**Kick-off: sheet loading and unloading gantry**

Our customer installs and services flatbed laser cells. It needs a gantry that puts raw sheet on the cutter and clears the cut sheet, so that one operator can run several cells. We plan for 40 a year.

**Work**
- Sheet 3000 x 1500 mm, up to 300 kg, often oiled so that sheets cling together. Never feed two at once.
- The cut sheet comes off complete, with its skeleton and loose parts.
- A forklift brings raw stacks and takes cut stacks away, all from the front. Each stack weighs up to 3000 kg.
- Travel 1 m/s, lift 0.3 m/s.

**Cutter interface**
- The pallet's centre is 4.6 m from the raw stack's centre, along the sheet's long side.
- The pallet's slats run across the 1500 mm width at 77 mm pitch, one of them on the pallet's middle. Their tips are 930 mm above the floor.
- The pallet shuttles out through a lane. On that side, nothing may stand on the floor more than 3.1 m from the stack's centre.

**Site**
- Space 11 m long, including all movement over the cutter, 7 m deep and 4.2 m high.
- Installed mass at most 7 t.
- 400 V three-phase, 8.5 kW rated load; works air at 7 bar.
- Indoors, with cutting dust and slag.
- Loss of power or air must not drop a sheet or let anything sink. The cell's fence and light curtain must be able to stop the machine.

**Service**
- Two fitters with hand tools and a forklift. Wearing parts must come from catalogues.

**Cost and making**
- Works cost: EUR 60,000.
- We are a steel fabrication shop. Our only mill for long work takes 2.1 m at one setting and light cuts. Skilled fitting hours are short, so avoid hand scraping and shimming.

**Design reasoning**

**What the brief loads**

I estimate 1300 kg for head, lifting column and sheet, and 300 kg for the carriage: 13 kN to lift and 1600 kg to move along. A 3000 kg stack is only 85 mm high, but a forklift may set it down edge first.

**1. A beam that overhangs the pallet lane**

A portal would need a leg beyond the pallet, where the floor must stay free. I hang the beam from two C-shaped stands 4910 mm apart and let it run 2985 mm past the left one. That stand's foot ends 2825 mm from the stack's centre. The columns stand behind, so the stacks can come in from the front. The sills reach forward under the load, so it doesn't tip the stands forward.

The beam is a 280 mm square tube with 10 mm wall. With the carriage at its left buffer, (15.7 kN x 2.42 m + 6 kN·m own weight) / 904 cm³ = 49 MPa. The left column then bends under 23.4 kN x 1.66 m + about 11 kN·m from the beam, or 55 MPa; S235 yields at 235 MPa. A 16 mm wall in beam and stands adds 0.9 t and uses most of the mass margin for strength that isn't needed. A closed tube also resists the twist from a load hung 410 mm in front of its axis. The joint between its two lengths lies between the stands, away from the highest moment.

**2. Two stacks on one plot**

Tables side by side along the beam add 3.4 m and break the 11 m limit. Instead, two wheeled tables share one track, and the low one (420 mm) passes under the high one (830 mm). The low deck has 58 mm to the high legs on each side, and its pins clear the joists and edge tubes by 69 mm.

The table tubes are S355 because of the edge-first stack. The high table's edge tubes are 120 mm deep, as 60 mm tubes would reach about 600 MPa at their pin holes and yield; sleeves guide the pins through them. Each table is pulled by two chains from a gearmotor that stands still: 145 N·m x 0.95 / 42.6 mm = 3.2 kN, or 9% of a loaded table's weight. No cable has to follow the tables. Each runs on four catalogue wheels with two flanges, rated at 1500 kg; loaded, it puts 36 kN / 4 = 9 kN on each. Wheels of our own would have to be kept as spares.

**3. One head with two ways to hold a sheet**

Suction lifts a raw sheet off a stack but loses grip over cut contours. Forks carry a cut sheet but can't get under a stacked one. Separate heads would need another 3 m of beam for parking, so one head has both.

- **Cups:** twenty of 110 mm, in two circuits of ten. At 0.06 MPa vacuum, one circuit holds 10 x 570 N = 5.7 kN against a 3 kN sheet.
- **Forks:** 40 tines a side at 77 mm pitch, which pass between the slats. They open to 1728 mm between tips, so the cup frame can lower a sheet 125 mm through the gap. Each 30 x 30 x 2 tine carries 37 N at 585 mm from its first screw hole, about 15 MPa there.
- **Drive:** the two forks hang on opposite strands of the same chains, so one gearmotor moves them equally.
- **Combs:** they hold the sheet back as the tines withdraw. They are 3040 mm long, as 2340 mm would miss the outer 330 mm at each end of the sheet. At a friction of 0.3, loose parts push on a comb with 0.3 x 1.5 kN = 450 N. That would bend its bare ends by 15 mm, so a rib stiffens each. Their teeth line up with the slats, so they float 75 mm upward when they land there.
- **Clinging sheets:** a hinged end bar with eight bellows cups bends the sheet's end up, by 38 mm at its outer cups, and a separate cylinder lifts its corner pair up to 50 mm more. A probe then checks for a double sheet.

**4. Lifting within the power limit**

At 0.3 m/s, 13 kN takes 3.9 kW. A counterweight for half of that adds 660 kg to the overhang. Two 100 mm air cylinders do it with little mass: 2 x 7363 mm² x 0.44 MPa = 6.5 kN with the ram up, and 10 kN with it down. The servo is left with 6.5 kN x 0.3 m/s / 0.94 = 2.1 kW, so 3 kW is enough.

If the balance air is lost, the drive still gives, at up to 0.19 m/s, 19.1 N·m x 30 x 0.94 / 36 mm = 15 kN. Its brake holds 24 N·m x 30 / 36 mm = 20 kN.

A telescopic column would save height but needs a second set of guides. A single 2015 mm ram stays under 3.8 m, so it wins.

**5. Straight guides without a long mill**

The beam can't be milled in one piece, and shimming 6.4 m of rail costs fitting hours. I weld on rail pads of 1600 mm and rack bars of 1900 mm. Each is milled 3 mm deep at one setting, with a shoulder that locates the rail or rack, and the beam is then moved along.

Two size 35 rails 200 mm apart carry six blocks. The hanging load puts 13 kN x 248 / 200 = 16 kN on each rail, which its three blocks share.

A 2.6 kW servo drives a module 3 rack: 10 N·m x 10 x 0.95 / 45 mm = 2.1 kN, and 5.25 kN at peak. Full-speed braking takes 800 J / 5.25 kN = 152 mm, and the limit flag begins 220 mm before the buffer. The buffers can take the 800 J themselves.

**6. Failing safe**

The two middle beams of the head are welded airtight and serve as 6.7 l vacuum reservoirs behind non-return valves. Every axis motor has a brake. A stop exhausts the valve supply, check valves hold the head's cylinders, and the vacuum stays on. The cell's fence and curtain join the two stop channels.

**7. Cables and hoses**

Twelve leads run through the right arm, a duct and a 160 mm wide cable chain to the carriage. Four go on through a second chain into the ram. Valves and inputs sit on the head, so one bus cable replaces a bundle.

**Making**
- Frames: sawn stock tube and laser-cut plate, welded. Holes that must line up are drilled in jigs, after welding where heat would move them.
- Guide and rack seats: milled after welding.
- Ducts, covers and cabinet: 2 and 3 mm DC01, cut and folded.
- Axles and pins: turned from C45.
- Bought: rails, racks, servos, reducers, cylinders, cups, chains, bearings and table wheels. One gearmotor type serves the forks and both tables.

**Assembly and service**
1. Level the stands on jack screws, anchor them and bolt on the beam with its rails and racks.
2. Run on the blocks; fit the carriage, stops, ram, drives and balance cylinders.
3. Fit ducts and cable chains.
4. Build the head on trestles and bolt it under the ram with eight M16.
5. Lay the track, fit its drives, set the tables on and clamp them to the chains.
6. Hang the cabinet, connect, and test brakes and stops.

Slotted reducer plates reset the pinions' play, and jack screws tension the chains.

**Check against the brief**
- Sheet size and 300 kg: met by the figures above; the grip on oily sheet is to be tested.
- Stacks of 3000 kg: met, spread evenly or edge first. Edge first, the low table's edge tube reaches 218 MPa. The high table's is longer and has pin holes, but is deeper; it reaches 6.1 kN·m / 28 cm³ = 218 MPa there, and S355 yields at 355 MPa.
- Pallet reach, slats and free lane: met; the head's middle can go 4870 mm out and needs 4600 mm, and the foot ends 275 mm short of the lane. The beam sags about 6 mm at the pallet, plus the stand's own give; sprung cup stems take it up.
- Space: met, at 9.84 x 6.07 x 3.80 m.
- Forklift access from the front: met if the stacks lie on battens, as the decks are flat; each table rolls 3.2 m out.
- Mass: met by estimate, 5.8 t.
- Speeds: met. Travel needs 2120 rpm of 2500, lift 2390 of 3000.
- Power: met if at most one gearmotor runs while travel and lift do: 6.35 kW / 0.85 + 0.24 = 7.7 kW. A second one would make it 8.6 kW, so the PLC's program must lock it out. Works air: met, as the machine runs on 6 bar.
- Complete cut sheet: missed for small parts. The combs sweep the whole sheet, but parts that could drop through the 47 mm gaps between tines, or the 132 mm between their top edges in the middle, must stay tabbed. Before release the buyer must say whether they may; if not, a support that closes the gaps has to be worked out.
- No double sheets: to be tested. On stiff sheet the bending and peeling cylinders stall. From what thickness they do must be worked out before release; if thicker sheets cling in the test, spreading magnets or air nozzles have to be added, which the model doesn't have.
- Loss of power or air, and outside stop: provided for; holding time to be tested.
- Dust: wipers, sealed bearings and rail sweepers; life to be tested.
- Service by two fitters with hand tools: to be tested.
- Catalogue wearing parts: met for guides, drives, bearings, chains, cups and table wheels; missed for the tines, which we make and would have to keep as spares. Before release the buyer must say whether tines sawn from stock tube will do.
- Milling length: met, 1900 mm. The match between neighbouring settings must be measured on the first beam.
- Cost: not costed, so the EUR 60,000 isn't shown; material, bought parts and shop hours must be priced for 40 a year before release. Stock tube, one gearmotor type and short milled seats serve it.

Two needs wait for the buyer's word, the small parts and the tines. The model has neither a support that closes the gaps nor catalogue tines.

Two limits on use remain. The forks must be closed to pass the left stand. With pins in the high deck's edge holes, sheets must be released from above the pins' tops.

design.py (build123d, millimetres) builds the pieces and their assembly, and ends with product, the parts list, where each made piece names the folder of its shop programs. Its other words: bodies: what moves as one, the first standing still; joins: how the copies of a body hold; joints: a tree, each at 0 in the pose drawn; stops: copies that meet at the end of a range; loops: pins that close a linkage; couples: gears, screws, belts and cables; cables: drawn only; order: each copy with the way it comes from, and how far; show: about six seconds of the product at work; stands: false if it is held, hung or bolted down; mounted: what a wall, door or bench holds; carries: the load of its use; yearly: how many are made in a year; spec: the ratings, loads, sizes and flows of such a product; drives: what moves each axis; tools: tool points with their payload. Part 1 of 6:

FILE: design.py
"""Cantilever loader and unloader for 3000 x 1500 sheet. x runs along the beam from the track's middle, y backward from the ram's middle."""
from collections import namedtuple
from math import acos, cos, hypot, pi, radians, sin, tan

from build123d import *


UP, DOWN, LEFT, RIGHT, FRONT, BACK = (0, 0, 1), (0, 0, -1), (-1, 0, 0), (1, 0, 0), (0, -1, 0), (0, 1, 0)
SIDES = (-1, 1)
PITCH = {4: 0.7, 5: 0.8, 6: 1, 8: 1.25, 10: 1.5, 12: 1.75, 14: 2, 16: 2, 20: 2.5}  # ISO 261
CLEAR = {4: 4.5, 5: 5.5, 6: 6.6, 8: 9, 10: 11, 12: 13.5, 16: 17.5, 20: 24}  # ISO 273

Stock = namedtuple("Stock", "length w h wall", defaults=[0])  # lies along x about the origin; a bar has no wall
Plate = namedtuple("Plate", "x y t")  # lies on z = 0
Bore = namedtuple("Bore", "at along d depth pitch blind sink ream", defaults=[0, False, 0, False])
Guide = namedtuple("Guide", "rail_w rail_h screw pitch grip height block_w block_l across along")
Jack = namedtuple("Jack", "bore rod square length cap bolts")
Servo = namedtuple("Servo", "square pilot bolts screw shaft reach key flange length")
Pipe = namedtuple("Pipe", "d wall hole")
Carrier = namedtuple("Carrier", "w h radius wall bracket")
Window = namedtuple("Window", "w h r")
Module = namedtuple("Module", "h w d")
Buffer = namedtuple("Buffer", "d length stud reach")
Shoulder = namedtuple("Shoulder", "d length thread reach head high key")


def grid(xs, ys, z):
    return [(x, y, z) for x in xs for y in ys]


def pair(half, middle=0):
    return [middle - half, middle + half]


def row(count, pitch):
    return [(k - (count - 1) / 2) * pitch for k in range(count)]


def drilled(d, points, along, depth, sink=0, ream=False):
    return [Bore(p, along, d, depth, sink=sink, ream=ream) for p in points]


def tapped(d, points, along, depth, blind=False, pitch=0):
    return [Bore(p, along, d, depth, pitch or PITCH[d], blind) for p in points]


# Standard units
GUIDE_35 = Guide(34, 29, 8, 80, 20, 55, 70, 112, 50, 50)  # ISO 12090 size 35
GUIDE_30 = Guide(28, 26, 8, 80, 14, 45, 60, 97, 40, 40)  # ISO 12090 size 30
GUIDE_25 = Guide(23, 22, 6, 60, 13, 36, 70, 84, 57, 45)  # ISO 12090 size 25, flanged block
BLOCK_FLANGE = 10
SEAT_CUT = 3  # the seats of rails and racks are milled so deep after welding, and what is left standing is their shoulder
POCKET, POCKET_R, POCKET_ENDS, POCKET_SIDES = 2, 9, 10, 3  # so are the blocks' seats, with this much room around each block
MODULE, RACK_W, RACK_BACK, RACK_HOLE, RACK_GRIP, BACKLASH = 3, 29, 26, 16, 20, 0.2  # DIN 867 rack, 29 x 29
TOOTH = pi * MODULE
TRAVEL_TEETH, LIFT_TEETH, TRAVEL_RACK_TEETH, LIFT_RACK_TEETH = 30, 24, 101, 117
TRAVEL_RACK_SCREWS, LIFT_RACK_SCREWS, RACK_DOWELS, RACK_DOWEL, RACK_DOWEL_L = row(8, 120), row(9, 125), pair(340), 8, 45
TRAVEL_RATIO, LIFT_RATIO = 10, 30
REDUCER_SQUARE, REDUCER_FLANGE, REDUCER_PILOT, REDUCER_BOLTS = 142, 15, 130, 165 / 2 * cos(pi / 4)
REDUCER_SHAFT, REDUCER_REACH, REDUCER_BACK, REDUCER_RISE = 40, 81, 110, 190
PINION_FACE, PINION_HUB, PINION_HUB_D = 30, 20, 62
KEY = Stock(45, 12, 8)  # DIN 6885, 5 deep in the shaft
TRAVEL_MOTOR = Servo(130, 110, 145 / 2 * cos(pi / 4), 8, 22, 57, 6, 12, 280)
LIFT_MOTOR = Servo(180, 114.3, 200 / 2 * cos(pi / 4), 12, 35, 79, 10, 18, 350)
ADAPTER, SOCKET_REACH, SERVO_SOCKETS = 130, 25, (75, 22)
CHAIN_PITCH, CHAIN_W, CHAIN_H, SPROCKET_TEETH, SPROCKET_W = 12.7, 17, 12, 21, 7.2  # ISO 606 08B-1
CHAIN_R = round(CHAIN_PITCH / 2 / sin(pi / SPROCKET_TEETH), 1)
CHAIN_TURN = 180 / (pi * CHAIN_R)  # degrees of a sprocket for a millimetre of chain
SPROCKET_TIP, SPROCKET_PIN, HUB_D = CHAIN_R + 2.7, 19, 45
SHAFT_D, CROSS_PIN, OUTPUT_PIN = 30, 8, 30
GEARBOX_L, GEARMOTOR_L, MOTOR_OFFSET, TERMINAL_BOX = 120, 400, 150, (240, -200)
TORQUE_ARM, TORQUE_BUSH_D, TORQUE_BUSH_PROUD = (56, 170), 25, 4  # a gear motor rides on its shaft, and one rubber bush takes its torque
BEARING_BOLTS, BEARING_HOLE, BEARING_SCREW, BEARING_FOOT, BEARING_SET = 58.5, 16, 14, 13, 36  # UCFL206
STAND_T, BEARING_INSET, IDLER_INSET, IDLER_HUB = 12, 60, 40, 10
IDLER_STAND_W, IDLER_SLOT, IDLER_BOLT, IDLER_JACK_L, IDLER_WASHER_T = 80, 26, 16, 50, 6
BUFFER, TRAVEL_BUFFER, SWITCH_L, SWITCH_GAP = Buffer(40, 40, 8, 13), Buffer(100, 100, 12, 20), 85, 4
SHOULDER_10, SHOULDER_16 = Shoulder(10, 12, 8, 13, 16, 7, 5), Shoulder(16, 20, 12, 18, 24, 11, 8)  # ISO 7379
CLINCH_HOLE, LOCK_WASHER_T, TAG_T, TAG_L, GROMMET_GRIP = 5.4, 3.4, 1, 22, 0.4
STOP, STOP_AXIS, STOP_SCREWS = Stock(70, 40, 80), 57, (34, 58)
CLAMP, CLAMP_SCREWS, LUG_W, LUG_T = Plate(50, 50, 25), 17, 50, 15
CLAMP_SLOT, CLAMP_GAP, EAR_T, MODULE_EAR, BEZEL_T, LEAD_IN = CHAIN_W + 0.4, 1, 8, 3, 6, 1  # the gap lets the screws squeeze the chain
CLAMP_PINS, CLAMP_PIN_D, CLAMP_PIN_L = row(3, CHAIN_PITCH), 4, 35  # the pins stand between the chain's rollers and carry its pull

# Stands
BOX, BOX_WALL, CAP_T, CAP_HOLE, WELD_GAP = 280, 10, 10, 100, 1.5
STAND_X, SILL_FRONT, STAND_BACK, SILL_Z = 2455, -650, 1800, 240
BEAM_Y, BEAM_Z, BEAM_LEFT, BEAM_SPLICE, BEAM_RIGHT = 410, 2250, -5440, 460, 3150  # the beam is two lengths
BEAM_FACE, BEAM_BACK = pair(BOX / 2, BEAM_Y)
BEAM_UNDER, BEAM_TOP = pair(BOX / 2, BEAM_Z)
SILL_TOP, COLUMN_Y, COLUMN_FACE = SILL_Z + BOX / 2, STAND_BACK - BOX / 2, STAND_BACK - BOX
FOOT, FOOT_INSET, ANCHORS, JACKS = Plate(740, 500, 25), 140, (320, 200), (250, 200)
FOOT_RIB, RIB_SPREAD, RIB_TOE = Plate(660, 290, 15), 105, 25
BEAM_PAD, ARM_FLANGE, ARM_BOLTS = Plate(560, 220, 25), Plate(560, BOX, 20), ((-245, -185, 185, 245), pair(70))
SADDLE, SADDLE_FRONT, SADDLE_LIP = Plate(1300, 470, 15), 400, 170
ARM_FRONT = BEAM_BACK + BEAM_PAD.t + ARM_FLANGE.t
SILL = Stock(STAND_BACK - SILL_FRONT, BOX, BOX, BOX_WALL)
COLUMN = Stock(BEAM_UNDER - SILL_TOP, BOX, BOX, BOX_WALL)
ARM = Stock(STAND_BACK - ARM_FRONT, BOX, BOX, BOX_WALL)
COLUMN_Z, ARM_Y = SILL_TOP + COLUMN.length / 2, ARM_FRONT + ARM.length / 2
BRACE_W, BRACE_H, BRACE_T, BRACE_RISE, BRACE_SLOPE = 190, 150, 6, 650, radians(22)  # a box of four plates
BRACE_RUN, BRACE_L = BRACE_RISE / tan(BRACE_SLOPE), BRACE_RISE / sin(BRACE_SLOPE)
KNEE, KNEE_ANGLE = Stock(620, 150, 100, 6), 30
LONG_BEAM, SHORT_BEAM = Stock(BEAM_SPLICE - BEAM_LEFT, BOX, BOX, BOX_WALL), Stock(BEAM_RIGHT - BEAM_SPLICE, BOX, BOX, BOX_WALL)
DIAPHRAGM_INSET = 100
LEVEL_PAD, LEVEL_PAD_AT = Plate(220, 120, 10), (2330, 360)
BEAM_LUG, BEAM_LUG_X, BEAM_LUG_HOLE = Plate(70, 100, 15), -4300, 26
WAY_D, WAY_SPREAD, WAY_Z, COVER_WAY_D, SMALL_WAY_D = 50, 45, 1900, 40, 20  # cable ways
RISER_WAYS = [(-WAY_SPREAD, -WAY_SPREAD), (WAY_SPREAD, WAY_SPREAD), (0, 2 * WAY_SPREAD)]  # power, signals and air through the arm
DUCT_WINDOW, DUCT_WINDOW_Z, FLOOR_WINDOW, SHELF_WINDOW = Window(150, 48, 8), 38, Window(40, 220, 12), Window(80, 40, 10)
TANK_D, TANK_L, TANK_OFF, TANK_Y, TANK_FEET, TANK_PORT = 220, 820, 200, 1480, (200, 60), 275

# Travel
RAIL_RIGHT, RAIL_SPREAD, RAIL_LENGTHS = 1010, 100, (3760, 2640)  # the rails' joints are staggered, and none lies over a joint of the pads
RAIL_PADS, RACK_BARS, RACKS_A_BAR = 4, 3, 2  # lengths that are each milled in one set-up, as the welded beam is moved along the table
RAIL_PAD, RAIL_OFF = Stock(sum(RAIL_LENGTHS) / RAIL_PADS, 45, 25), 2.5  # the rail's screws lie so far above the pad's middle
RACK_BAR, RACK_OFF = Stock(1900, 35, 35), 2.5  # the rack's screws lie so far above the bar's middle, and the upper travel blocks pass clear of the bar
RAIL_SEAT, RACK_SEAT = (BEAM_FACE - bar.h + SEAT_CUT for bar in (RAIL_PAD, RACK_BAR))
RAIL_SHOULDER, RACK_SHOULDER = RAIL_OFF - GUIDE_35.rail_w / 2, RACK_OFF + RACK_BACK - RACK_HOLE
TRAVEL, CUTTER_STATION = (-5000, 230), -4730  # from buffer to buffer; at the cutter the sheet ends 275 beyond the left stand's foot
TRAVEL_STOP, TRAVEL_STOP_SCREWS, TRAVEL_STOP_Z = Stock(130, 100, 120), (48, 105), 2226  # for 800 J and 50 kN
STOP_PAD, STRIKER = Plate(150, 90, 20), Plate(100, 92, 15)
DUCT_Y, DUCT_W, DUCT_H, SHEET_T, LID_LIP = 565, 250, 72, 2, 25
TRAY_L, DUCT_L, ARM_DUCT_L, ARM_DUCT_W = 1506, 1258, 1110, 200
DUCT_RIGHT = STAND_X + BOX / 2
ARM_DUCT_X, ARM_DUCT_Y = DUCT_RIGHT - ARM_DUCT_W / 2, DUCT_Y + DUCT_W / 2 + 3 + ARM_DUCT_L / 2
DUCT_XS = [DUCT_RIGHT - 2 * DUCT_L + x for x in row(4, DUCT_L)]
TRAY_XS = pair(TRAY_L / 2, DUCT_RIGHT - 4 * DUCT_L - TRAY_L)
DUCT_SCREWS, DUCT_SCREW_Y, ARM_DUCT_SCREWS, LID_SCREWS, ARM_LID_SCREWS = pair(520), -95, (-400, 200), pair(450), pair(400)
LONG_CARRIER, LONG_CARRIER_FIXED, LONG_CARRIER_BEND, LONG_CARRIER_END = Carrier(160, 50, 150, 6, 90), -2500, -3250, -80
LONG_CARRIER_TAIL, TROUGH_GUIDE, TROUGH_PLAY = 480, Stock(2700, 5, 25), 1

# Carriage; x from the ram's middle
HEAD_X = 130
CARRIAGE_LEFT, CARRIAGE_RIGHT, CARRIAGE_BOTTOM, CARRIAGE_T = -260, 600, 2000, 25
CARRIAGE_BACK = RAIL_SEAT - GUIDE_35.height + POCKET
CARRIAGE_FACE, STRIKER_Y = CARRIAGE_BACK - CARRIAGE_T, CARRIAGE_BACK - CARRIAGE_T / 2
SHELF_T, SHELF_BACK, STRUT_T, STRUT_INSET = 6, 710, 12, 10
SHELF_TOP = BEAM_TOP + SHEET_T + 2 * LONG_CARRIER.radius
CARRIAGE_TOP = SHELF_TOP - SHELF_T
SHELF_SCREWS = (260, 420)
TRAVEL_BLOCKS, LIFT_BLOCKS, LIFT_RAIL_X = (-190, 0, 530), (2065, 2625), 80  # the middle pair of travel blocks stands behind the ram
TRAVEL_PINION, LIFT_PINION = (400, 2234), (20, 2520)
REDUCER_PLATE, REDUCER_PLATE_R, REDUCER_SLOTS, REDUCER_SLOT, PINION_WAY = Plate(150, 230, 15), 8, (50, 95), 4, 110
BALANCER, BALANCER_X, BALANCER_Y, BALANCER_Z = Jack(100, 25, 115, 1300, 45, 44.5), 232, 70, 2500  # ISO 15552, bore 100
BALANCER_SEAT = Plate(140, 165, 20)
SHORT_CARRIER, SHORT_CARRIER_X, SHORT_CARRIER_BEND = Carrier(104, 44, 150, 6, 26), 400, 3040
SHORT_CARRIER_ENDS, CARRIER_EAR = (SHELF_TOP + 1, 2790), 12
POST = Plate(150, 480, 8)
TRAVEL_SWITCH, FLAG, FLAG_LEAD = (530, 2230), Stock(300, 25, 25), 220  # a flag begins so far before its buffer; braking from full speed takes 155
LIFT_SWITCHES = [(-28, 2428), (-36, 2626)]  # they lose the rack at 313 and at -591, which is 26 after the cups meet the bare low deck
SHELF_WAY, TEE_AT = 440, (250, 675)

# Ram
LIFT = (-620, 350)
HEAD_TOP, HEAD_PLATE, HEAD_PLATE_Y = 1370, Plate(520, 500, 20), -50
RAM_FLANGE, RAM_BOLT = Plate(400, 400, 25), 165
RAM = Stock(2015, 220, 220, 8)
RAM_FOOT = HEAD_TOP + HEAD_PLATE.t + RAM_FLANGE.t
RAM_Z = RAM_FOOT + RAM.length / 2
RAM_BACK, RAM_BACK_Z = Plate(200, 1900, 20), 2480
RAM_SEAT_T = RAM_BACK.t - SEAT_CUT
RAM_SEAT = RAM.h / 2 + RAM_SEAT_T
LIFT_RAIL_L, LIFT_RAIL_Z = 1680, 2490
LIFT_RACK_X, LIFT_RACK_Z = LIFT_PINION[0] - MODULE * LIFT_TEETH / 2, LIFT_PINION[1] + 15.5 * TOOTH
LIFT_SHOULDER, LAND_W = LIFT_RAIL_X - GUIDE_30.rail_w / 2, 5
RAM_LANDS = [(-LIFT_SHOULDER, LIFT_RACK_X - RACK_BACK), (LIFT_SHOULDER - LAND_W, LIFT_SHOULDER)]  # the rails and the rack's back lie against them
RAM_RIB, RAM_RIB_SPREAD = Plate(80, 320, 12), 70
RAM_LUG, RAM_LUG_Z, LUG_RIB = Plate(165, 130, 20), 1990, Plate(85, 140, 12)
CARRIER_ARM, CARRIER_ARM_Y, CARRIER_ARM_Z = Plate(370, 150, 8), -84, 2825
RAM_WAY_IN, RAM_WAY_OUT = 2680, 1470
RAM_BOLTS = [(x, y) for x in row(3, RAM_BOLT) for y in row(3, RAM_BOLT) if x or y]
RAM_DOWELS = [(-120, -RAM_BOLT), (120, RAM_BOLT)]

# Head and forks; x from the ram's middle
GUIDE_X, GUIDE_BEAM, GUIDE_PLATE = 675, Stock(1660, 100, 80, 5), Plate(160, 1650, 15)
CROSS_BEAM, MIDDLE_BEAM = (Stock(2 * GUIDE_X - GUIDE_BEAM.w, 100, 80, wall) for wall in (4, 8))
VACUUM_PORT_X = 100  # each middle beam is welded airtight, and is one cup circuit's reservoir of 6.7 l
FORK_SHAFT_Y, FORK_IDLER_Y, CROSS_BEAM_Y, FORK_CHAIN_X, FORK_MOTOR_X = -775, 660, 170, 520, -210
GUIDE_TOP = HEAD_TOP + GUIDE_PLATE.t
FORK_STROKE, SPINE_Y, FRONT_ARM_X, REAR_ARM_X = 850, 1830, 640, 710
FORK_ARM, FORK_RAIL_L, FORK_BLOCKS = Stock(1600, 50, 70, 6), 1420, (340, 770)
SPINE, TINE, TINES, TINE_PITCH, TINE_TOP, TINE_TIP, TINE_SCREWS, TINE_MITRE = Stock(3060, 80, 80, 6), Stock(1000, 30, 30, 2), 40, 77, 1075, 890, 20, 60
TINE_PLUG = Stock(25.5, 70, 20)  # stands inside the tine between its screws' heads and the spine
FORK_PAD, FORK_RAIL_Z = Stock(FORK_RAIL_L, 30, 15), GUIDE_TOP - POCKET + GUIDE_25.height  # the rail's seat under each arm
FORK_SHOULDER, FORK_ARM_UNDER = -GUIDE_25.rail_w / 2, FORK_RAIL_Z + FORK_PAD.h - SEAT_CUT
FORK_ARM_Z = FORK_ARM_UNDER + FORK_ARM.h / 2
FORK_POST = Stock(FORK_ARM_UNDER - TINE_TOP - SPINE.h, 50, 50, 5)
FORK_ARM_Y = SPINE_Y + FORK_POST.w / 2 - FORK_ARM.length / 2
FORK_RAIL_Y, TINE_Y = 980, TINE_TIP + TINE.length / 2
POST_WEB, GUSSET, PLUG_T = Plate(55, 250, 10), Plate(55, 55, 8), 4
RISER = Stock(37, 40, 40)
BRIDGE_Z = FORK_ARM_Z + FORK_ARM.h / 2 + RISER.length
FORK_SHAFT_Z = BRIDGE_Z - CHAIN_H / 2 - CHAIN_R
FORK_LUG_Z, LUG_NOSE = BRIDGE_Z - 2 * CHAIN_R, 28
FORK_STOP, FORK_STOP_X, FORK_STOP_RIB, FORK_STOP_EAR = Plate(50, 190, 15), 575, Plate(70, 170, 15), (80, 190)  # the rib's toe takes the tipping load off the screws
FORK_STOP_Y = FORK_STROKE / 2 + LUG_W / 2 + BUFFER.length
HANGER, STRIPPER, STRIPPER_Z, STRIPPER_TOOTH, STRIPPER_TEETH = Plate(100, 275, 10), Plate(3040, 50, 8), 1120, (24, 50), 39
COMB_RIB = Plate(STRIPPER.x / 2 - GUIDE_X - 55, 30, 6)  # the combs sweep the whole sheet, and a rib stiffens each end beyond the hangers
COMB_BLOCK, COMB_SCREWS = Stock(100, 80, 50), pair(34)  # they set the combs 1544 apart, so a stripped sheet lands within the deck
COMB_RISE = (COMB_BLOCK.w - STRIPPER.y) / 2  # a block reaches up its hanger above the screws, so the comb doesn't cock
COMB_FLOAT, COMB_PLAY, COMB_WASHER_T = 75, 0.3, 1  # a comb that lands on the cutter's slats rides up in its hangers' slots
COVER, COVER_H, COVER_FOOT, VALVE_Y, VALVE_FLOOR = Plate(400, 270, SHEET_T), 125, 25, 428, Plate(456, 280, 8)
AIR_BOX_Z, COVER_WAY_Z = 630, RAM_WAY_OUT - HEAD_TOP - VALVE_FLOOR.t

# Suction frame; x from the ram's middle
SUCTION_Z, SUCTION_STROKE, CUP_LIP, CUP_XS, CUP_YS = 1230, 125, 1110, row(5, 600), row(4, 340)
SUCTION_RAIL = Stock(2440, 40, 40, 3)
SUCTION_RUNG, SUCTION_TIE = Stock(2 * CUP_YS[3] - 40, 40, 40, 4), Stock(CUP_XS[3] - 40, 40, 40, 3)
SUCTION_UNDER, SUCTION_TOP = pair(SUCTION_RAIL.h / 2, SUCTION_Z)
LOWERER, LOWERER_X = Jack(80, 25, 95, 255, 40, 36), 875  # ISO 15552, bore 80
BOWER, BOWER_Y, BOWER_Z, BOW_STROKE = Jack(50, 20, 66, 125, 30, 0), 340, 1303, 25  # ISO 15552, bore 50
BOWER_TAIL_X, BOWER_TAIL, EYE_D, EYE_W = -1115, 30, 36, 19.6
BOW_PIVOT_X, BOW_PIVOT_Z, BOW_LOBE = CUP_XS[0], 1145, 16  # the end bar swings about the first row of cups, and bends the sheet's end up
BOW_SEAT_T, BAR_ARM_T, PIVOT_BUSH_D, PIVOT_FLANGE, PIVOT_PLAY = 12, 10, 12, 1, 0.5
PEELER, PEELER_Z, PEEL_STROKE, PEEL_SEAT = Jack(40, 16, 58, 110, 18, 18), 1275, 50, Plate(60, 180, 8)
END_BAR_X, END_BAR = -1395, Stock(1010, 40, 40, 4)
END_BAR_FRONT = CUP_YS[0] + PEELER.square / 2 + PEEL_SEAT.t
CUP_PLATE, SMALL_CUP_X, BAR_LUG = Plate(130, 40, 6), 48, Plate(32, 73, BOW_SEAT_T)
STEM_SLEEVE, ROD_SLEEVE = Pipe(21.3, 2.3, 21.5), Pipe(26.9, 3.2, 27)  # EN 10220 pipe, welded in so that the nuts clamp solid steel
CUP_D, CUP_H, SMALL_CUP_D, SMALL_CUP_H = 110, 32, 50, 34
G14, G18 = (13.2, 1.337), (9.7, 0.907)  # ISO 228 G1/4 and G1/8
PROBE_X, PROBE_REACH, PROBE_PLATE = -1120, 95, Plate(70, 150, 6)

# Track and tables
SLEEPER, SLEEPER_X, SLEEPER_YS, SLEEPER_ANCHOR = Plate(700, 160, 12), 1420, (-3935, -3300, -1490, 235, 590), 315
BED, BED_Y, BED_SCREW_Y, BED_ANCHOR = Plate(700, 450, 12), 985, 795, 195
RAIL_FRONT, OUTER_RAIL, INNER_RAIL = -4080, Stock(5180, 40, 60), Stock(4980, 40, 60)
RAIL_TOP = SLEEPER.t + OUTER_RAIL.h
CLEAT = Stock(50, 34, 15)  # welded to both sides of a rail, and screwed down from above
CLEAT_XS = pair((OUTER_RAIL.w + CLEAT.w) / 2)
TIE, TIE_Y = Plate(2 * SLEEPER_X - BED.x, 170, 12), 1080
Table = namedtuple("Table", "deck y top rail_x chain_x shaft_y motor_x stroke edge_y")
HIGH = Table(Plate(3400, 1600, 6), -3160, 830, 1648, 1560, 1120, 1380, 3160, 770)
LOW = Table(Plate(3080, 1560, 6), 0, 420, 1175, 1263, 985, -1470, -3180, 740)
TABLE_SHAFT_Z, MIDDLE_STAND_X, TABLE_SWITCH_Y, TABLE_SWITCH_Z, SWITCH_TAB, SWITCH_TAB_OFF = 80, -100, 635, 205, Plate(50, 220, 10), 35
WHEEL_D, WHEEL_W, WHEEL_FLANGE_D, WHEEL_FLANGE, WHEEL_BORE = 160, 60, 176, 8, 45
BALL_BORE, BALL_D, BALL_W, CIRCLIP_D, CIRCLIP_T, CIRCLIP_GROOVE = 25, 52, 15, 55, 2, 2.15  # 6205 and DIN 472
BALL_SEAT = BALL_D - 0.02  # the wheel maker's press fit; shoulder and circlip hold the rings
AXLE_Z, AXLE_D, AXLE_HEAD_D, AXLE_HEAD, AXLE_SCREWS = RAIL_TOP + WHEEL_D / 2, 24.98, 58, 6, 21
AXLE_L, SPACER_D, SPACER_BORE, SPACER_L = 99.5, 32, 25.2, 28.6
LEG_FOOT, LEG_X, LEG_Y, LEG_WALL, TABLE_LUG_Y = 122, 100, 200, 6, 60
HIGH_LEG, LOW_LEG = (Stock(t.top - t.deck.t - LEG_FOOT, LEG_Y, LEG_X, LEG_WALL) for t in (HIGH, LOW))
HIGH_BEARER, LOW_BEARER = (Stock(t.deck.y - 2 * LEG_Y, LEG_X, 120, 4) for t in (HIGH, LOW))
HIGH_JOIST, LOW_JOIST = (Stock(2 * t.rail_x - LEG_X, 80, 120, 4) for t in (HIGH, LOW))
HIGH_EDGE, LOW_EDGE = (Stock(2 * t.rail_x - LEG_X, 60, h, 4) for t, h in ((HIGH, 120), (LOW, 60)))  # for a stack set down edge first
JOIST_YS = row(3, 380)
LOW_END = Stock(LOW.deck.y - 20, 60, 60, 4)
LOW_END_X = LOW.deck.x / 2 - LOW_END.w / 2
OUTRIGGER = Stock(LOW_END_X - LOW_END.w / 2 - LOW.rail_x - LEG_X / 2, 60, 60, 4)
SIDE_PANEL, SWEEPER, SWEEPER_Z, SWEEPER_SCREWS = Plate(1576, 670, 2), Plate(60, 96, 5), 76, (20, 160)
PIN_D, PIN_H, PIN_SHANK_D, PIN_SHANK, PIN_HOLE = 30, 215, 20, 75, 20.5  # the shank passes both walls of a 60 tube
PIN_TIP_D, PIN_TAPER, EDGE_PIN_Y = 18, 24, 780  # pins in the edge holes leave 1530 between them
PIN_XS, HIGH_PIN_YS, LOW_PIN_YS, BACK_STOP = row(4, 665), (-450, 260), (-50, 110), Plate(110, 200, 10)

# Cabinet: its x is up, y to the front
CABINET, CABINET_DEPTH, CABINET_LIP, CABINET_Y, CABINET_Z, ROOF_T = Plate(1620, 810, SHEET_T), 380, 30, 1405, 1197, 3
CABINET_BOLTS = ((500, 1750), pair(90))
GASKET, GASKET_W, LINTEL = Plate(1612, 802, 6), 10, Plate(CABINET_LIP, CABINET.y - 2 * CABINET_LIP - CABINET.t, SHEET_T)
DOOR_Z, DOOR_RIM, DOOR_GAP, DOOR_XS, LOCK_Y, LOCK_NUT_HOLE = CABINET_DEPTH + GASKET.t, 18, 3.5, row(3, 600), 383, 8.75  # three hinges and three locks
HINGE_L, HINGE_SCREWS, HINGE_WALL_Z, HINGE_DOOR_Y = 60, pair(18), 338, -364
PANEL, PANEL_Y, PANEL_TOP = Plate(1400, 420, 5), 120, 50
PANEL_STUDS = (DOOR_XS, pair(232, PANEL_Y))
EARTH_X = -760
ISOLATOR_X, FAN_X, OUTLET_X, RATING_X, FAN, FAN_CUT, FAN_SCREWS = 340, -620, 540, 490, 150, 118, 67
ISOLATOR, ISOLATOR_CUT, ISOLATOR_SCREWS, ISOLATOR_DEPTH, RATING_PLATE = 100, 64, 41, 70, Plate(170, 50, 1)
ENTRY, ENTRY_Y, ENTRY_HOLES, EYES = Plate(200, 50, 12), 150, row(7, 22), (pair(365), pair(150))
CABINET_BRACKET, CABINET_BRACKET_Y = Plate(340, 240, 10), 1080
SERVO_DRIVE, INVERTER, RESISTOR = Module(250, 100, 200), Module(170, 75, 140), Module(250, 60, 40)
PLC, SAFETY_RELAY, SUPPLY = Module(100, 150, 80), Module(100, 45, 115), Module(125, 65, 115)
BREAKER, CONTACTOR, TERMINALS = Module(90, 55, 75), Module(80, 45, 90), Module(50, 300, 45)
VALVES, REMOTE_IO, EJECTOR, REGULATOR, TEE = Module(110, 110, 55), Module(110, 60, 45), Module(110, 40, 55), Module(220, 90, 110), Module(60, 40, 70)
DUMP_VALVE, BALANCE_REGULATOR, BALANCE_REGULATOR_AT = Module(110, 50, 55), Module(90, 60, 90), (-70, 60)
GEAR = {"Servo drive": (SERVO_DRIVE, [(480, -20), (480, 100)]), "Braking resistor": (RESISTOR, [(480, 205), (480, 280)]),
        "Inverter": (INVERTER, [(170, 0), (170, 110), (170, 220)]), "Servo breaker": (BREAKER, [(-40, -30), (-40, 30)]),
        "Power supply": (SUPPLY, [(-220, 270)]), "Branch breaker": (BREAKER, [(-40, 180 + y) for y in row(4, 60)]),
        "Terminal strip": (TERMINALS, [(-600, 130)]), "PLC": (PLC, [(-220, 20)]), "Safety relay": (SAFETY_RELAY, [(-220, 160)]),
        "Contactor": (CONTACTOR, [(-430, 170), (-430, 60)]), "Breaker": (BREAKER, [(-430, 280)])}
HEAD_GEAR = {"Valve island": (VALVES, [(-100, 60)]), "Remote IO": (REMOTE_IO, [(-100, -70)]),
             "Ejector": (EJECTOR, [(105, 90), (105, 30), (105, -30)]), "Dump valve": (DUMP_VALVE, [(105, -90)])}

# Console
CONSOLE_X, CONSOLE_Y, CONSOLE_BASE, CONSOLE_BASE_TOP, CONSOLE_SKIRT = 3220, -730, Plate(440, 520, 3), 135, 50
BALLAST = Plate(280, 490, 25)  # under the base; the console stands a push of 80 N on its screen
CASTORS, CASTOR_D, CASTOR_TRAIL = (pair(175), pair(215)), 75, 20
CONSOLE_BAR, CONSOLE_LEG_X, CONSOLE_LEG_Y, CONSOLE_LEAN = Stock(420, 80, 60, 6), 180, 20, 4
HOOD_Z, HOOD_W, CONSOLE_FLOOR, CONSOLE_FLOOR_Y = 985, 356, Plate(364, 264, 4), 33
HOOD = [(-95, 0), (-95, 42), (110, 75), (190, 320), (240, 304), (160, 0)]
HOOD_BAR, HOOD_SCREWS, SCREEN_DEPTH, BUTTON_DEPTH = Stock(210, 20, 6), pair(85), 30, 30
CONSOLE_RISE = HOOD_Z - CONSOLE_FLOOR.t - CONSOLE_BASE_TOP - CONSOLE_BAR.h
CONSOLE_LEG = Stock(CONSOLE_RISE / cos(radians(CONSOLE_LEAN)), 60, 50, 2)
SCREEN, SCREEN_CUT, SCREEN_SCREWS, BUTTON_XS, BUTTON_HOLE = Plate(300, 210, 6), (264, 174), (pair(141), pair(96)), row(4, 75), 22.5  # IEC 60947-5-1

# Places that follow from the sizes
RAIL_MIDDLE = RAIL_RIGHT - sum(RAIL_LENGTHS) / 2
RAIL_PAD_XS = [RAIL_MIDDLE + x for x in row(RAIL_PADS, RAIL_PAD.length)]
RACK_Z = TRAVEL_PINION[1] + MODULE * TRAVEL_TEETH / 2
RACK_L = TRAVEL_RACK_TEETH * TOOTH
RACK_RIGHT, RACK_XS = HEAD_X + TRAVEL_PINION[0] + 50 * TOOTH, row(RACKS_A_BAR, RACK_L)
RACK_BAR_XS = [RACK_RIGHT - (k - 0.5) * RACKS_A_BAR * RACK_L for k in range(RACK_BARS, 0, -1)]
TRAVEL_STOPS = [HEAD_X + edge + end + side * (STRIKER.t + TRAVEL_BUFFER.length) for side, edge, end in zip(SIDES, (CARRIAGE_LEFT, CARRIAGE_RIGHT), TRAVEL)]
FLAG_XS = [HEAD_X + TRAVEL_SWITCH[0] + end + side * (FLAG.length / 2 - FLAG_LEAD) for side, end in zip(SIDES, TRAVEL)]
TRAVEL_POCKETS = grid(TRAVEL_BLOCKS, (-RAIL_SPREAD, RAIL_SPREAD - POCKET_SIDES), 0)  # the blocks of one rail lie against a wall of their pockets
LIFT_POCKETS = grid((-LIFT_RAIL_X, LIFT_RAIL_X + POCKET_SIDES), [z - BEAM_Z for z in LIFT_BLOCKS], 0)
LIFT_STOPS = [CARRIAGE_BOTTOM - LIFT[1] - BUFFER.length, SHELF_TOP - LIFT[0] + BUFFER.length]
POST_Y = CARRIER_ARM_Y + 2 * SHORT_CARRIER.radius + SHORT_CARRIER.h
LONG_BEAM_X, SHORT_BEAM_X = (BEAM_LEFT + BEAM_SPLICE) / 2, (BEAM_SPLICE + BEAM_RIGHT) / 2
BOWER_X, BOW_SEAT_Y = BOWER_TAIL_X - BOWER_TAIL - BOWER.length, BOWER_Y + SHOULDER_16.length / 2
BALANCER_OUT, LOWERER_OUT, BALANCER_PORT = BALANCER_Z - RAM_LUG_Z, GUIDE_TOP - SUCTION_TOP, BALANCER.square / 2 + 14
BOWER_OUT, PEELER_OUT = BOWER_X - END_BAR_X, PEELER_Z - SUCTION_UNDER
STEM_DROP, SMALL_STEM_DROP, STEM_TEE = SUCTION_UNDER - CUP_LIP - CUP_H, SUCTION_UNDER - CUP_PLATE.t - CUP_LIP - SMALL_CUP_H, 24
LONG_CARRIER_ZS = pair(LONG_CARRIER.radius, SHELF_TOP + LONG_CARRIER.h / 2 - LONG_CARRIER.radius)
LONG_CARRIER_EARS = pair(LONG_CARRIER.w / 2 + CARRIER_EAR)
SHORT_CARRIER_YS = pair(SHORT_CARRIER.radius, (POST_Y + CARRIER_ARM_Y) / 2)
FORK_SHAFT, LOW_SHAFT, HIGH_SHAFT = pair(FORK_CHAIN_X + 8), (LOW.motor_x - 50, LOW.chain_x + 8), pair(HIGH.chain_x + 8)


def rail_screws(guide, length):
    return row(int(length - 40) // guide.pitch + 1, guide.pitch)


def table_stops(table):
    reach = table.deck.y / 2 + SWEEPER.t + BUFFER.length
    return [table.y + min(table.stroke, 0) - reach, table.y + max(table.stroke, 0) + reach]


def shaft_pins(chain_x, motor_x):
    return [*pair(chain_x - SPROCKET_PIN), motor_x + OUTPUT_PIN * (1 if motor_x > 0 else -1)]


def beam_holes(beam, middle):
    """Duct screws in the top of one length of the beam."""
    xs = [x + s - middle for x in TRAY_XS + DUCT_XS for s in DUCT_SCREWS]
    return tapped(6, grid([x for x in xs if abs(x) < beam.length / 2], [DUCT_Y + DUCT_SCREW_Y - BEAM_Y], BOX / 2), DOWN, BOX_WALL)


def stop_holes(bar, screw, screws, buffer, axis):
    return (drilled(CLEAR[screw], grid([bar.length / 2 - s for s in screws], [0], bar.h / 2), DOWN, bar.h)
            + tapped(buffer.stud, [(bar.length / 2, 0, axis - bar.h / 2)], LEFT, buffer.reach + 3, blind=True))


def fork_block_spots(hand, aside=0):
    """Where the fork blocks stand on the right (1) or left (-1) guide plate."""
    return [(x - GUIDE_X + aside, hand * side * y) for side, x in zip(SIDES, (FRONT_ARM_X, REAR_ARM_X)) for y in FORK_BLOCKS]


def floor_rail_holes(rail, table):
    stops = [y + side * s - RAIL_FRONT - rail.length / 2 for side, y in zip(SIDES, table_stops(table)) for s in STOP_SCREWS]
    return tapped(10, grid(stops, [0], rail.h / 2), DOWN, 16, blind=True)


def leg_holes(leg):
    axle, sweeper = (z - LEG_FOOT - leg.length / 2 for z in (AXLE_Z, SWEEPER_SCREWS[1]))
    return (drilled(BALL_BORE, [(axle, 0, LEG_X / 2)], DOWN, LEG_X, ream=True) + tapped(6, grid([axle], pair(AXLE_SCREWS), LEG_X / 2), DOWN, LEG_WALL)
            + [b for s in SIDES for b in tapped(6, [(sweeper, s * LEG_Y / 2, z) for z in pair(SWEEPER_SCREWS[0])], (0, -s, 0), LEG_WALL)])


def duct_holes(width, xs):
    return [b for s in SIDES for b in drilled(CLINCH_HOLE, grid(xs, [s * width / 2], DUCT_H - 13), (0, -s, 0), SHEET_T)]


def gear_holes(gear, z, depth):
    return tapped(5, [(e, y, z) for size, spots in gear.values() for x, y in spots for e in pair(size.h / 2 + 8, x)], DOWN, depth)


def reducer_holes(servo):
    return tapped(servo.screw, [(x, REDUCER_RISE, z) for x in pair(servo.bolts) for z in pair(servo.bolts, -REDUCER_BACK)], FRONT, 20)


def block_holes(guide):
    return tapped(8, grid(pair(guide.along / 2), pair(guide.across / 2), guide.height), DOWN, 13)


# Drilled and tapped holes, each in its piece's coordinates
FOOT_ANCHORS = drilled(CLEAR[20], grid(pair(ANCHORS[0]), pair(ANCHORS[1]), FOOT.t), DOWN, FOOT.t)
FOOT_JACKS = tapped(20, grid(pair(JACKS[0]), pair(JACKS[1]), FOOT.t), DOWN, FOOT.t)
COLUMN_CABINET = tapped(10, grid([z - COLUMN_Z for z in CABINET_BOLTS[0]], CABINET_BOLTS[1], BOX / 2), DOWN, BOX_WALL)
COLUMN_COVER = tapped(5, grid(pair(COVER.x / 2 + 15, AIR_BOX_Z - COLUMN_Z), pair(100), -BOX / 2), UP, BOX_WALL)
COLUMN_REGULATOR = tapped(5, grid(pair(REGULATOR.h / 2 + 8, AIR_BOX_Z - COLUMN_Z), [50], -BOX / 2)
                          + grid(pair(BALANCE_REGULATOR.h / 2 + 8, AIR_BOX_Z + BALANCE_REGULATOR_AT[0] - COLUMN_Z), [-BALANCE_REGULATOR_AT[1]], -BOX / 2), UP, BOX_WALL)
COLUMN_WAYS = (drilled(WAY_D, grid([WAY_Z - COLUMN_Z], pair(WAY_SPREAD), BOX / 2), DOWN, BOX_WALL)
               + drilled(WAY_D, [(AIR_BOX_Z + 60 - COLUMN_Z, -60, -BOX / 2)], UP, BOX_WALL))
COLUMN_EARTH = tapped(6, [(CABINET_Z + EARTH_X - COLUMN_Z, 0, BOX / 2)], DOWN, BOX_WALL)
COLUMN_VENT = drilled(8, [(100 - COLUMN.length / 2, -BOX / 2, 0)], BACK, BOX_WALL)
ARM_TANK = tapped(10, [(x, BOX / 2, z) for x in pair(TANK_FEET[0], TANK_Y - ARM_Y) for z in pair(TANK_FEET[1])], FRONT, BOX_WALL)
ARM_WAYS = (drilled(WAY_D, [(TANK_Y + TANK_PORT - ARM_Y, BOX / 2, 0)], FRONT, BOX_WALL)
            + [Bore((COLUMN_Y + y - ARM_Y, STAND_X - ARM_DUCT_X - x, side * BOX / 2), (0, 0, -side), WAY_D, BOX_WALL) for x, y in RISER_WAYS for side in SIDES])
ARM_DUCT_FIXING = tapped(6, grid([ARM_DUCT_Y + s - ARM_Y for s in ARM_DUCT_SCREWS], [STAND_X - ARM_DUCT_X], BOX / 2), DOWN, BOX_WALL)
LEFT_ARM_WAY = drilled(WAY_D, [(COLUMN_Y - ARM_Y, 0, BOX / 2)], DOWN, BOX_WALL)
BEAM_PAD_HOLES = tapped(16, grid(*ARM_BOLTS, BEAM_PAD.t), DOWN, BEAM_PAD.t)
LONG_BEAM_DUCT = beam_holes(LONG_BEAM, LONG_BEAM_X)
LONG_BEAM_CARRIER = tapped(5, [(LONG_CARRIER_FIXED - 20 - LONG_BEAM_X, DUCT_Y + LONG_CARRIER_EARS[0] - BEAM_Y, BOX / 2)], DOWN, BOX_WALL)
LEFT_ARM_CARRIER = tapped(5, [(DUCT_Y + LONG_CARRIER_EARS[1] - ARM_Y, 20 - STAND_X - LONG_CARRIER_FIXED, BOX / 2)], DOWN, BOX_WALL)
SHORT_BEAM_DUCT = beam_holes(SHORT_BEAM, SHORT_BEAM_X)
RAIL_PAD_HOLES = tapped(8, grid(rail_screws(GUIDE_35, RAIL_PAD.length), [RAIL_OFF], RAIL_PAD.h / 2 - SEAT_CUT), DOWN, RAIL_PAD.h - SEAT_CUT)
RACK_BAR_HOLES = tapped(8, grid([x + s for x in RACK_XS for s in TRAVEL_RACK_SCREWS], [RACK_OFF], RACK_BAR.h / 2 - SEAT_CUT), DOWN, 18, blind=True)
RACK_BAR_DOWELS = drilled(RACK_DOWEL, grid([x + s for x in RACK_XS for s in RACK_DOWELS], [RACK_OFF], RACK_BAR.h / 2 - SEAT_CUT), DOWN, RACK_BAR.h - SEAT_CUT, ream=True)
DUCT_HOLES, ARM_DUCT_HOLES = duct_holes(DUCT_W, LID_SCREWS), duct_holes(ARM_DUCT_W, ARM_LID_SCREWS)
STOP_HOLES = stop_holes(STOP, 10, STOP_SCREWS, BUFFER, STOP_AXIS)
TRAVEL_STOP_HOLES = stop_holes(TRAVEL_STOP, 16, TRAVEL_STOP_SCREWS, TRAVEL_BUFFER, BEAM_FACE - STOP_PAD.t - STRIKER_Y)
STOP_PAD_HOLES = tapped(16, grid([TRAVEL_STOP.length / 2 - s for s in TRAVEL_STOP_SCREWS], [0], STOP_PAD.t), DOWN, STOP_PAD.t)
CARRIAGE_BLOCKS = drilled(CLEAR[8], [p for guide, xs, zs in ((GUIDE_35, TRAVEL_BLOCKS, pair(RAIL_SPREAD, BEAM_Z)), (GUIDE_30, pair(LIFT_RAIL_X), LIFT_BLOCKS))
                                     for x in xs for z in zs for p in grid(pair(guide.along / 2, x), pair(guide.across / 2, z - BEAM_Z), CARRIAGE_T)], DOWN, CARRIAGE_T)
CARRIAGE_TRAVEL = tapped(10, grid(pair(REDUCER_SLOTS[0], TRAVEL_PINION[0]), pair(REDUCER_SLOTS[1], TRAVEL_PINION[1] - BEAM_Z), CARRIAGE_T), DOWN, CARRIAGE_T)
CARRIAGE_LIFT = tapped(10, grid(pair(REDUCER_SLOTS[1], LIFT_PINION[0]), pair(REDUCER_SLOTS[0], LIFT_PINION[1] - BEAM_Z), 0), UP, CARRIAGE_T)
CARRIAGE_SWITCHES = tapped(12, [(x, z - BEAM_Z, CARRIAGE_T) for x, z in (TRAVEL_SWITCH, *LIFT_SWITCHES)], DOWN, CARRIAGE_T, pitch=1)
REDUCER_PLATE_HOLES = tapped(10, grid(pair(REDUCER_BOLTS), pair(REDUCER_BOLTS), REDUCER_PLATE.t), DOWN, REDUCER_PLATE.t)
PINION_SET = tapped(8, [(PINION_HUB_D / 2, 0, REDUCER_REACH - PINION_FACE - PINION_HUB / 2)], LEFT, 8)
BALANCER_SEAT_HOLES = drilled(CLEAR[10], grid(pair(BALANCER.bolts), pair(BALANCER.bolts), BALANCER_SEAT.t), DOWN, BALANCER_SEAT.t)
BALANCER_HOLES, LOWERER_HOLES = (tapped(10, grid(pair(j.bolts), pair(j.bolts), 0), UP, 18) for j in (BALANCER, LOWERER))
STRUT_HOLES = tapped(6, [(y - CARRIAGE_BACK, 0, STRUT_T / 2) for y in SHELF_SCREWS], FRONT, 13, blind=True)
SHELF_CARRIER = tapped(5, grid([LONG_CARRIER_END - 20 - HEAD_X], [DUCT_Y + y for y in LONG_CARRIER_EARS], SHELF_T), DOWN, SHELF_T)
SHORT_CARRIER_HOLES = tapped(6, grid([20], pair(SHORT_CARRIER.w / 2 + CARRIER_EAR), 0), UP, EAR_T)
SHELF_TEE = gear_holes({"Air tee": (TEE, [TEE_AT])}, SHELF_T, SHELF_T)
RAM_WAYS = (drilled(WAY_D, [(RAM_WAY_IN - RAM_Z, RAM.w / 2, CARRIER_ARM_Y + SHORT_CARRIER.h / 2)], FRONT, RAM.wall)
            + drilled(WAY_D, [(RAM_WAY_OUT - RAM_Z, 0, RAM.h / 2)], DOWN, RAM.wall) + drilled(SMALL_WAY_D, [(RAM_WAY_OUT - RAM_Z, 0, -RAM.h / 2)], UP, RAM.wall))
RAM_RAILS = tapped(8, grid(pair(LIFT_RAIL_X), [s + LIFT_RAIL_Z - RAM_BACK_Z for s in rail_screws(GUIDE_30, LIFT_RAIL_L)], RAM_SEAT_T), DOWN, RAM_SEAT_T)
RAM_RACK = tapped(8, grid([RACK_HOLE - LIFT_RACK_X], [s + LIFT_RACK_Z - RAM_BACK_Z for s in LIFT_RACK_SCREWS], RAM_SEAT_T), DOWN, RAM_SEAT_T)
RAM_RACK_DOWELS = drilled(RACK_DOWEL, grid([RACK_HOLE - LIFT_RACK_X], [s + LIFT_RACK_Z - RAM_BACK_Z for s in RACK_DOWELS], RAM_SEAT_T), DOWN, RAM_SEAT_T, ream=True)
RAM_STOPS = tapped(10, grid([0], [z + side * s - RAM_BACK_Z for side, z in zip(SIDES, LIFT_STOPS) for s in STOP_SCREWS], RAM_SEAT_T), DOWN, RAM_SEAT_T)
RAM_FIXTURE = drilled(CLEAR[6], grid([-sum(RAM_LANDS[0]) / 2], row(4, 580), RAM_BACK.t), DOWN, RAM_BACK.t)  # tooling holes
RAM_FLANGE_HOLES = (drilled(CLEAR[16], [(*p, RAM_FLANGE.t) for p in RAM_BOLTS], DOWN, RAM_FLANGE.t)
                    + drilled(12, [(*p, RAM_FLANGE.t) for p in RAM_DOWELS], DOWN, RAM_FLANGE.t, ream=True))
HEAD_BOLTS = tapped(16, [(*p, HEAD_PLATE.t) for p in RAM_BOLTS], DOWN, HEAD_PLATE.t)
HEAD_DOWELS = drilled(12, [(*p, HEAD_PLATE.t) for p in RAM_DOWELS], DOWN, HEAD_PLATE.t, ream=True)
MIDDLE_BEAM_PORT = tapped(G14[0], [(VACUUM_PORT_X, MIDDLE_BEAM.w / 2, 0)], FRONT, MIDDLE_BEAM.wall, pitch=G14[1])
LEFT_GUIDE_POCKETS, GUIDE_POCKETS = fork_block_spots(-1), fork_block_spots(1, POCKET_SIDES)
LEFT_GUIDE_BLOCKS, GUIDE_BLOCKS = (tapped(6, [p for x, y in fork_block_spots(hand) for p in grid(pair(GUIDE_25.across / 2, x), pair(GUIDE_25.along / 2, y), GUIDE_PLATE.t)],
                                          DOWN, GUIDE_PLATE.t) for hand in SIDES)
GUIDE_SWITCHES = tapped(12, grid([FORK_STOP_X - GUIDE_X], pair(FORK_STROKE / 2), GUIDE_PLATE.t), DOWN, GUIDE_PLATE.t, pitch=1)
GUIDE_CLEAR = (drilled(CLEAR[8], grid(pair(14, FORK_STOP_X - GUIDE_X), pair(FORK_STOP_Y + FORK_STOP.t / 2), GUIDE_PLATE.t), DOWN, GUIDE_PLATE.t)
               + drilled(CLEAR[10], grid(pair(LOWERER.bolts, LOWERER_X - GUIDE_X), pair(LOWERER.bolts, CUP_YS[0]) + pair(LOWERER.bolts, CUP_YS[3]), GUIDE_PLATE.t), DOWN, GUIDE_PLATE.t))
FORK_STOP_FOOT = tapped(8, [(x, 0, FORK_STOP.t / 2) for x in pair(14)], BACK, 18, blind=True)
FORK_STOP_BUFFERS = tapped(8, grid([0], [z + LUG_T / 2 - GUIDE_TOP for z in (FORK_LUG_Z, BRIDGE_Z)], FORK_STOP.t), DOWN, FORK_STOP.t)
COMB_BLOCK_INNER, COMB_BLOCK_OUTER = (tapped(8, grid(COMB_SCREWS, [-COMB_RISE], s * COMB_BLOCK.h / 2), (0, 0, -s), 15, blind=True) for s in SIDES)
VALVE_FLOOR_COVER = tapped(5, grid(pair(COVER.x / 2 + 15), pair(100), VALVE_FLOOR.t), DOWN, VALVE_FLOOR.t)
VALVE_FLOOR_GEAR = gear_holes(HEAD_GEAR, VALVE_FLOOR.t, VALVE_FLOOR.t)
BEARING_STAND_HOLES = tapped(BEARING_SCREW, grid(pair(BEARING_BOLTS), [0], STAND_T), DOWN, STAND_T)
BEARING_SET_HOLE = tapped(6, [(0, 22, BEARING_SET)], FRONT, 8)
GEARMOTOR_HOLES = tapped(10, [(*TORQUE_ARM, 0)], DOWN, 20)
MOTOR_STAND_HOLES = drilled(TORQUE_BUSH_D, [(*TORQUE_ARM, STAND_T)], DOWN, STAND_T, ream=True)
IDLER_STAND_HOLES = tapped(6, [(IDLER_STAND_W / 2, 0, 0)], LEFT, (IDLER_STAND_W - IDLER_SLOT) / 2 - 6)
FORK_SHAFT_HOLES, LOW_SHAFT_HOLES, HIGH_SHAFT_HOLES = (drilled(CROSS_PIN, grid(shaft_pins(*xs), [0], SHAFT_D / 2), DOWN, SHAFT_D, ream=True)
                                                       for xs in ((FORK_CHAIN_X, FORK_MOTOR_X), (LOW.chain_x, LOW.motor_x), (HIGH.chain_x, HIGH.motor_x)))
CLAMP_HOLES = tapped(8, grid(pair(CLAMP_SCREWS), [0], 0), DOWN, CLAMP.t)
CLAMP_PIN_HOLES = drilled(CLAMP_PIN_D, grid([0], CLAMP_PINS, 0), DOWN, CLAMP.t, ream=True)
LUG_HOLES = drilled(CLEAR[8], grid(pair(CLAMP_SCREWS), [0], 0), UP, LUG_T) + drilled(CLAMP_PIN_D + 0.2, grid([0], CLAMP_PINS, 0), UP, LUG_T)
FORK_PAD_HOLES = tapped(6, grid(rail_screws(GUIDE_25, FORK_RAIL_L), [0], FORK_PAD.h / 2 - SEAT_CUT), DOWN, FORK_PAD.h - SEAT_CUT)
SPINE_HOLES = tapped(6, grid(row(TINES, TINE_PITCH), pair(TINE_SCREWS), -SPINE.h / 2), UP, SPINE.wall)
TINE_HOLES = drilled(CLEAR[6], grid(pair(TINE_SCREWS, SPINE_Y - TINE_Y), [0], TINE.h / 2), DOWN, TINE.h)
TINE_PLUG_HOLES = drilled(7, grid([TINE_PLUG.length / 2], pair(TINE_SCREWS), 0), LEFT, TINE_PLUG.length)
SUCTION_RAIL_HOLES = (drilled(STEM_SLEEVE.hole, grid(CUP_XS, [0], SUCTION_RAIL.h / 2), DOWN, SUCTION_RAIL.h)
                      + drilled(ROD_SLEEVE.hole, grid(pair(LOWERER_X), [0], SUCTION_RAIL.h / 2), DOWN, SUCTION_RAIL.h))
SUCTION_RUNG_HOLES = drilled(STEM_SLEEVE.hole, grid(CUP_YS[1:3], [0], SUCTION_RUNG.h / 2), DOWN, SUCTION_RUNG.h)
BOW_SEAT_HOLES = (tapped(SHOULDER_10.thread, [(0, BOW_PIVOT_Z - SUCTION_Z, BOW_SEAT_T / 2)], DOWN, BOW_SEAT_T)
                  + tapped(SHOULDER_16.thread, [(BOWER_TAIL_X - BOW_PIVOT_X, BOWER_Z - SUCTION_Z, BOW_SEAT_T / 2)], DOWN, BOW_SEAT_T))
BAR_ARM_HOLES = drilled(PIVOT_BUSH_D, [(0, BOW_PIVOT_Z - SUCTION_Z, BAR_ARM_T / 2)], DOWN, BAR_ARM_T, ream=True)

BAR_LUG_HOLES = tapped(SHOULDER_16.thread, [(0, BOWER_Z - SUCTION_TOP, BAR_LUG.t / 2)], DOWN, BAR_LUG.t)
PEELER_HOLES = tapped(5, [(x, PEELER.square / 2, z) for x in pair(PEELER.bolts) for z in (9, PEELER.length - 9)], FRONT, 10)
PROBE_PLATE_HOLES = tapped(30, [(0, 0, PROBE_PLATE.t)], DOWN, PROBE_PLATE.t, pitch=1.5)
SLEEPER_HOLES, BED_HOLES = (tapped(10, grid([t.rail_x + x - SLEEPER_X for t in (LOW, HIGH) for x in CLEAT_XS], ys, SLEEPER.t), DOWN, SLEEPER.t) for ys in ([0], pair(BED_Y - BED_SCREW_Y)))
CLEAT_HOLES = drilled(CLEAR[10], [(0, 0, CLEAT.h / 2)], DOWN, CLEAT.h)
OUTER_RAIL_STOPS = floor_rail_holes(OUTER_RAIL, HIGH)
INNER_RAIL_STOPS = floor_rail_holes(INNER_RAIL, LOW)
SWITCH_TAB_HOLES = tapped(12, [(0, TABLE_SWITCH_Z - SLEEPER.t, SWITCH_TAB.t)], DOWN, SWITCH_TAB.t, pitch=1)
HIGH_LEG_HOLES, LOW_LEG_HOLES = leg_holes(HIGH_LEG), leg_holes(LOW_LEG)
AXLE_HOLES = drilled(CLEAR[6], grid(pair(AXLE_SCREWS), [0], AXLE_HEAD), DOWN, AXLE_HEAD)
HIGH_EDGE_HOLES = drilled(ROD_SLEEVE.hole, grid(PIN_XS, [EDGE_PIN_Y - HIGH.edge_y], HIGH_EDGE.h / 2), DOWN, HIGH_EDGE.h)
HIGH_BEARER_HOLES = drilled(ROD_SLEEVE.hole, grid(HIGH_PIN_YS, [0], HIGH_BEARER.h / 2), DOWN, HIGH_BEARER.h)
LOW_END_HOLES = drilled(PIN_HOLE, grid(LOW_PIN_YS, [0], LOW_END.h / 2), DOWN, LOW_END.h)
CABINET_LOCKS = drilled(LOCK_NUT_HOLE, grid(DOOR_XS, [LOCK_Y], CABINET_DEPTH), DOWN, SHEET_T)
CABINET_HINGES = drilled(CLINCH_HOLE, grid([x + s for x in DOOR_XS for s in HINGE_SCREWS], [-CABINET.y / 2], HINGE_WALL_Z), BACK, SHEET_T)
CABINET_STUDS = drilled(6, grid(*PANEL_STUDS, 0), UP, SHEET_T)
CABINET_FITTINGS = [Bore((a, side * CABINET.y / 2, z), (0, -side, 0), CLINCH_HOLE, SHEET_T)
                    for side, x, half in ((1, ISOLATOR_X, ISOLATOR_SCREWS), (1, FAN_X, FAN_SCREWS), (-1, OUTLET_X, FAN_SCREWS))
                    for a in pair(half, x) for z in pair(half, CABINET_DEPTH / 2)]
CABINET_RATING = drilled(CLINCH_HOLE, [(RATING_X, CABINET.y / 2, z) for z in pair(RATING_PLATE.x / 2 - 10, CABINET_DEPTH / 2)], FRONT, SHEET_T)
COVER_EARTH = drilled(6, [(EARTH_X, 0, DOOR_Z + CABINET.t)], DOWN, CABINET.t)
COVER_HINGES = drilled(CLINCH_HOLE, [(b.at[0], HINGE_DOOR_Y, DOOR_Z + CABINET.t) for b in CABINET_HINGES], DOWN, CABINET.t)
PANEL_HOLES = gear_holes(GEAR, PANEL_TOP, PANEL.t)
ENTRY_SCREWS = drilled(CLEAR[5], grid(pair(ENTRY.x / 2 - 8, ENTRY_Y), [0], ROOF_T), DOWN, ROOF_T)
CONSOLE_BAR_HOLES = tapped(6, grid(pair(110), pair(20), -CONSOLE_BAR.h / 2), UP, CONSOLE_BAR.wall)
BALLAST_HOLES = drilled(CLEAR[6], [(b.at[0], b.at[1] + CONSOLE_LEG_Y, BALLAST.t) for b in CONSOLE_BAR_HOLES], DOWN, BALLAST.t)
CONSOLE_BAR_WAY = drilled(SMALL_WAY_D, [(-CONSOLE_LEG_X, 0, CONSOLE_BAR.h / 2)], DOWN, CONSOLE_BAR.h)
CONSOLE_WAY_X, CONSOLE_WAY_Y = CONSOLE_RISE * tan(radians(CONSOLE_LEAN)) - CONSOLE_LEG_X, CONSOLE_LEG_Y + 12
HOOD_BAR_HOLES = tapped(5, grid(HOOD_SCREWS, [0], -HOOD_BAR.h / 2), UP, HOOD_BAR.h)


def hood_plane(k):
    """The outside of the hood's k-th flat."""
    a, b = Vector(0, *HOOD[k]), Vector(0, *HOOD[k + 1])
    out = Vector(RIGHT).cross(b - a).normalized()
    return Plane((a + b) / 2 + out * SHEET_T / 2, x_dir=RIGHT, z_dir=out)


DESK, FASCIA = hood_plane(1), hood_plane(2)
HOOD_HOLES = drilled(CLINCH_HOLE, [tuple(FASCIA.from_local_coords(p)) for p in grid(*SCREEN_SCREWS, 0)], tuple(-FASCIA.z_dir), SHEET_T)


# Features that many pieces share; each works on the part being built

def drill(bores):
    """Holes, taps at their major diameter, countersinks, and the drill's point under blind taps."""
    for kind in dict.fromkeys(b._replace(at=None) for b in bores):
        mouths = [Plane(b.at, z_dir=b.along).location for b in bores if b._replace(at=None) == kind]
        foot = (Align.CENTER, Align.CENTER, Align.MIN)
        with Locations(*mouths):
            Cylinder(kind.d / 2, kind.depth, align=foot, mode=Mode.SUBTRACT)
            if kind.sink:
                Cone(kind.sink / 2, kind.d / 2, (kind.sink - kind.d) / 2, align=foot, mode=Mode.SUBTRACT)
            if kind.blind:
                core, floor = tap_drill(kind) / 2, kind.depth + 3 * kind.pitch
                Cylinder(core, floor, align=foot, mode=Mode.SUBTRACT)
                with Locations((0, 0, floor)):
                    Cone(core, 0, core / tan(radians(59)), align=foot, mode=Mode.SUBTRACT)


def tap_drill(bore):
    return round(bore.d - bore.pitch + 0.01, 1)


def section(stock, extra=0):
    """A length of hollow section with corners of two walls' radius, or of flat bar."""
    with BuildSketch(Plane.YZ) as cut:
        if stock.wall:
            RectangleRounded(stock.w, stock.h, 2 * stock.wall)
            RectangleRounded(stock.w - 2 * stock.wall, stock.h - 2 * stock.wall, stock.wall, mode=Mode.SUBTRACT)
        else:
            Rectangle(stock.w, stock.h)
    extrude(cut.sketch.moved(Pos(-stock.length / 2 - extra, 0, 0)), stock.length + 2 * extra, dir=RIGHT)


def mitre(x, angle):
    """Saws off the end beyond x; the cut leans toward +x as z rises."""
    split(bisect_by=Plane((x, 0, 0), z_dir=(cos(radians(angle)), 0, -sin(radians(angle)))), keep=Keep.BOTTOM if x > 0 else Keep.TOP)


def slab(w, h, z0, z1, spots=((0, 0),), r=0, on=Plane.XY, mode=Mode.ADD):
    with BuildSketch(on.offset(z0)) as outline:
        with Locations(*[p[:2] for p in spots]):
            RectangleRounded(w, h, r) if r else Rectangle(w, h)
    extrude(outline.sketch, z1 - z0, dir=on.z_dir, mode=mode)
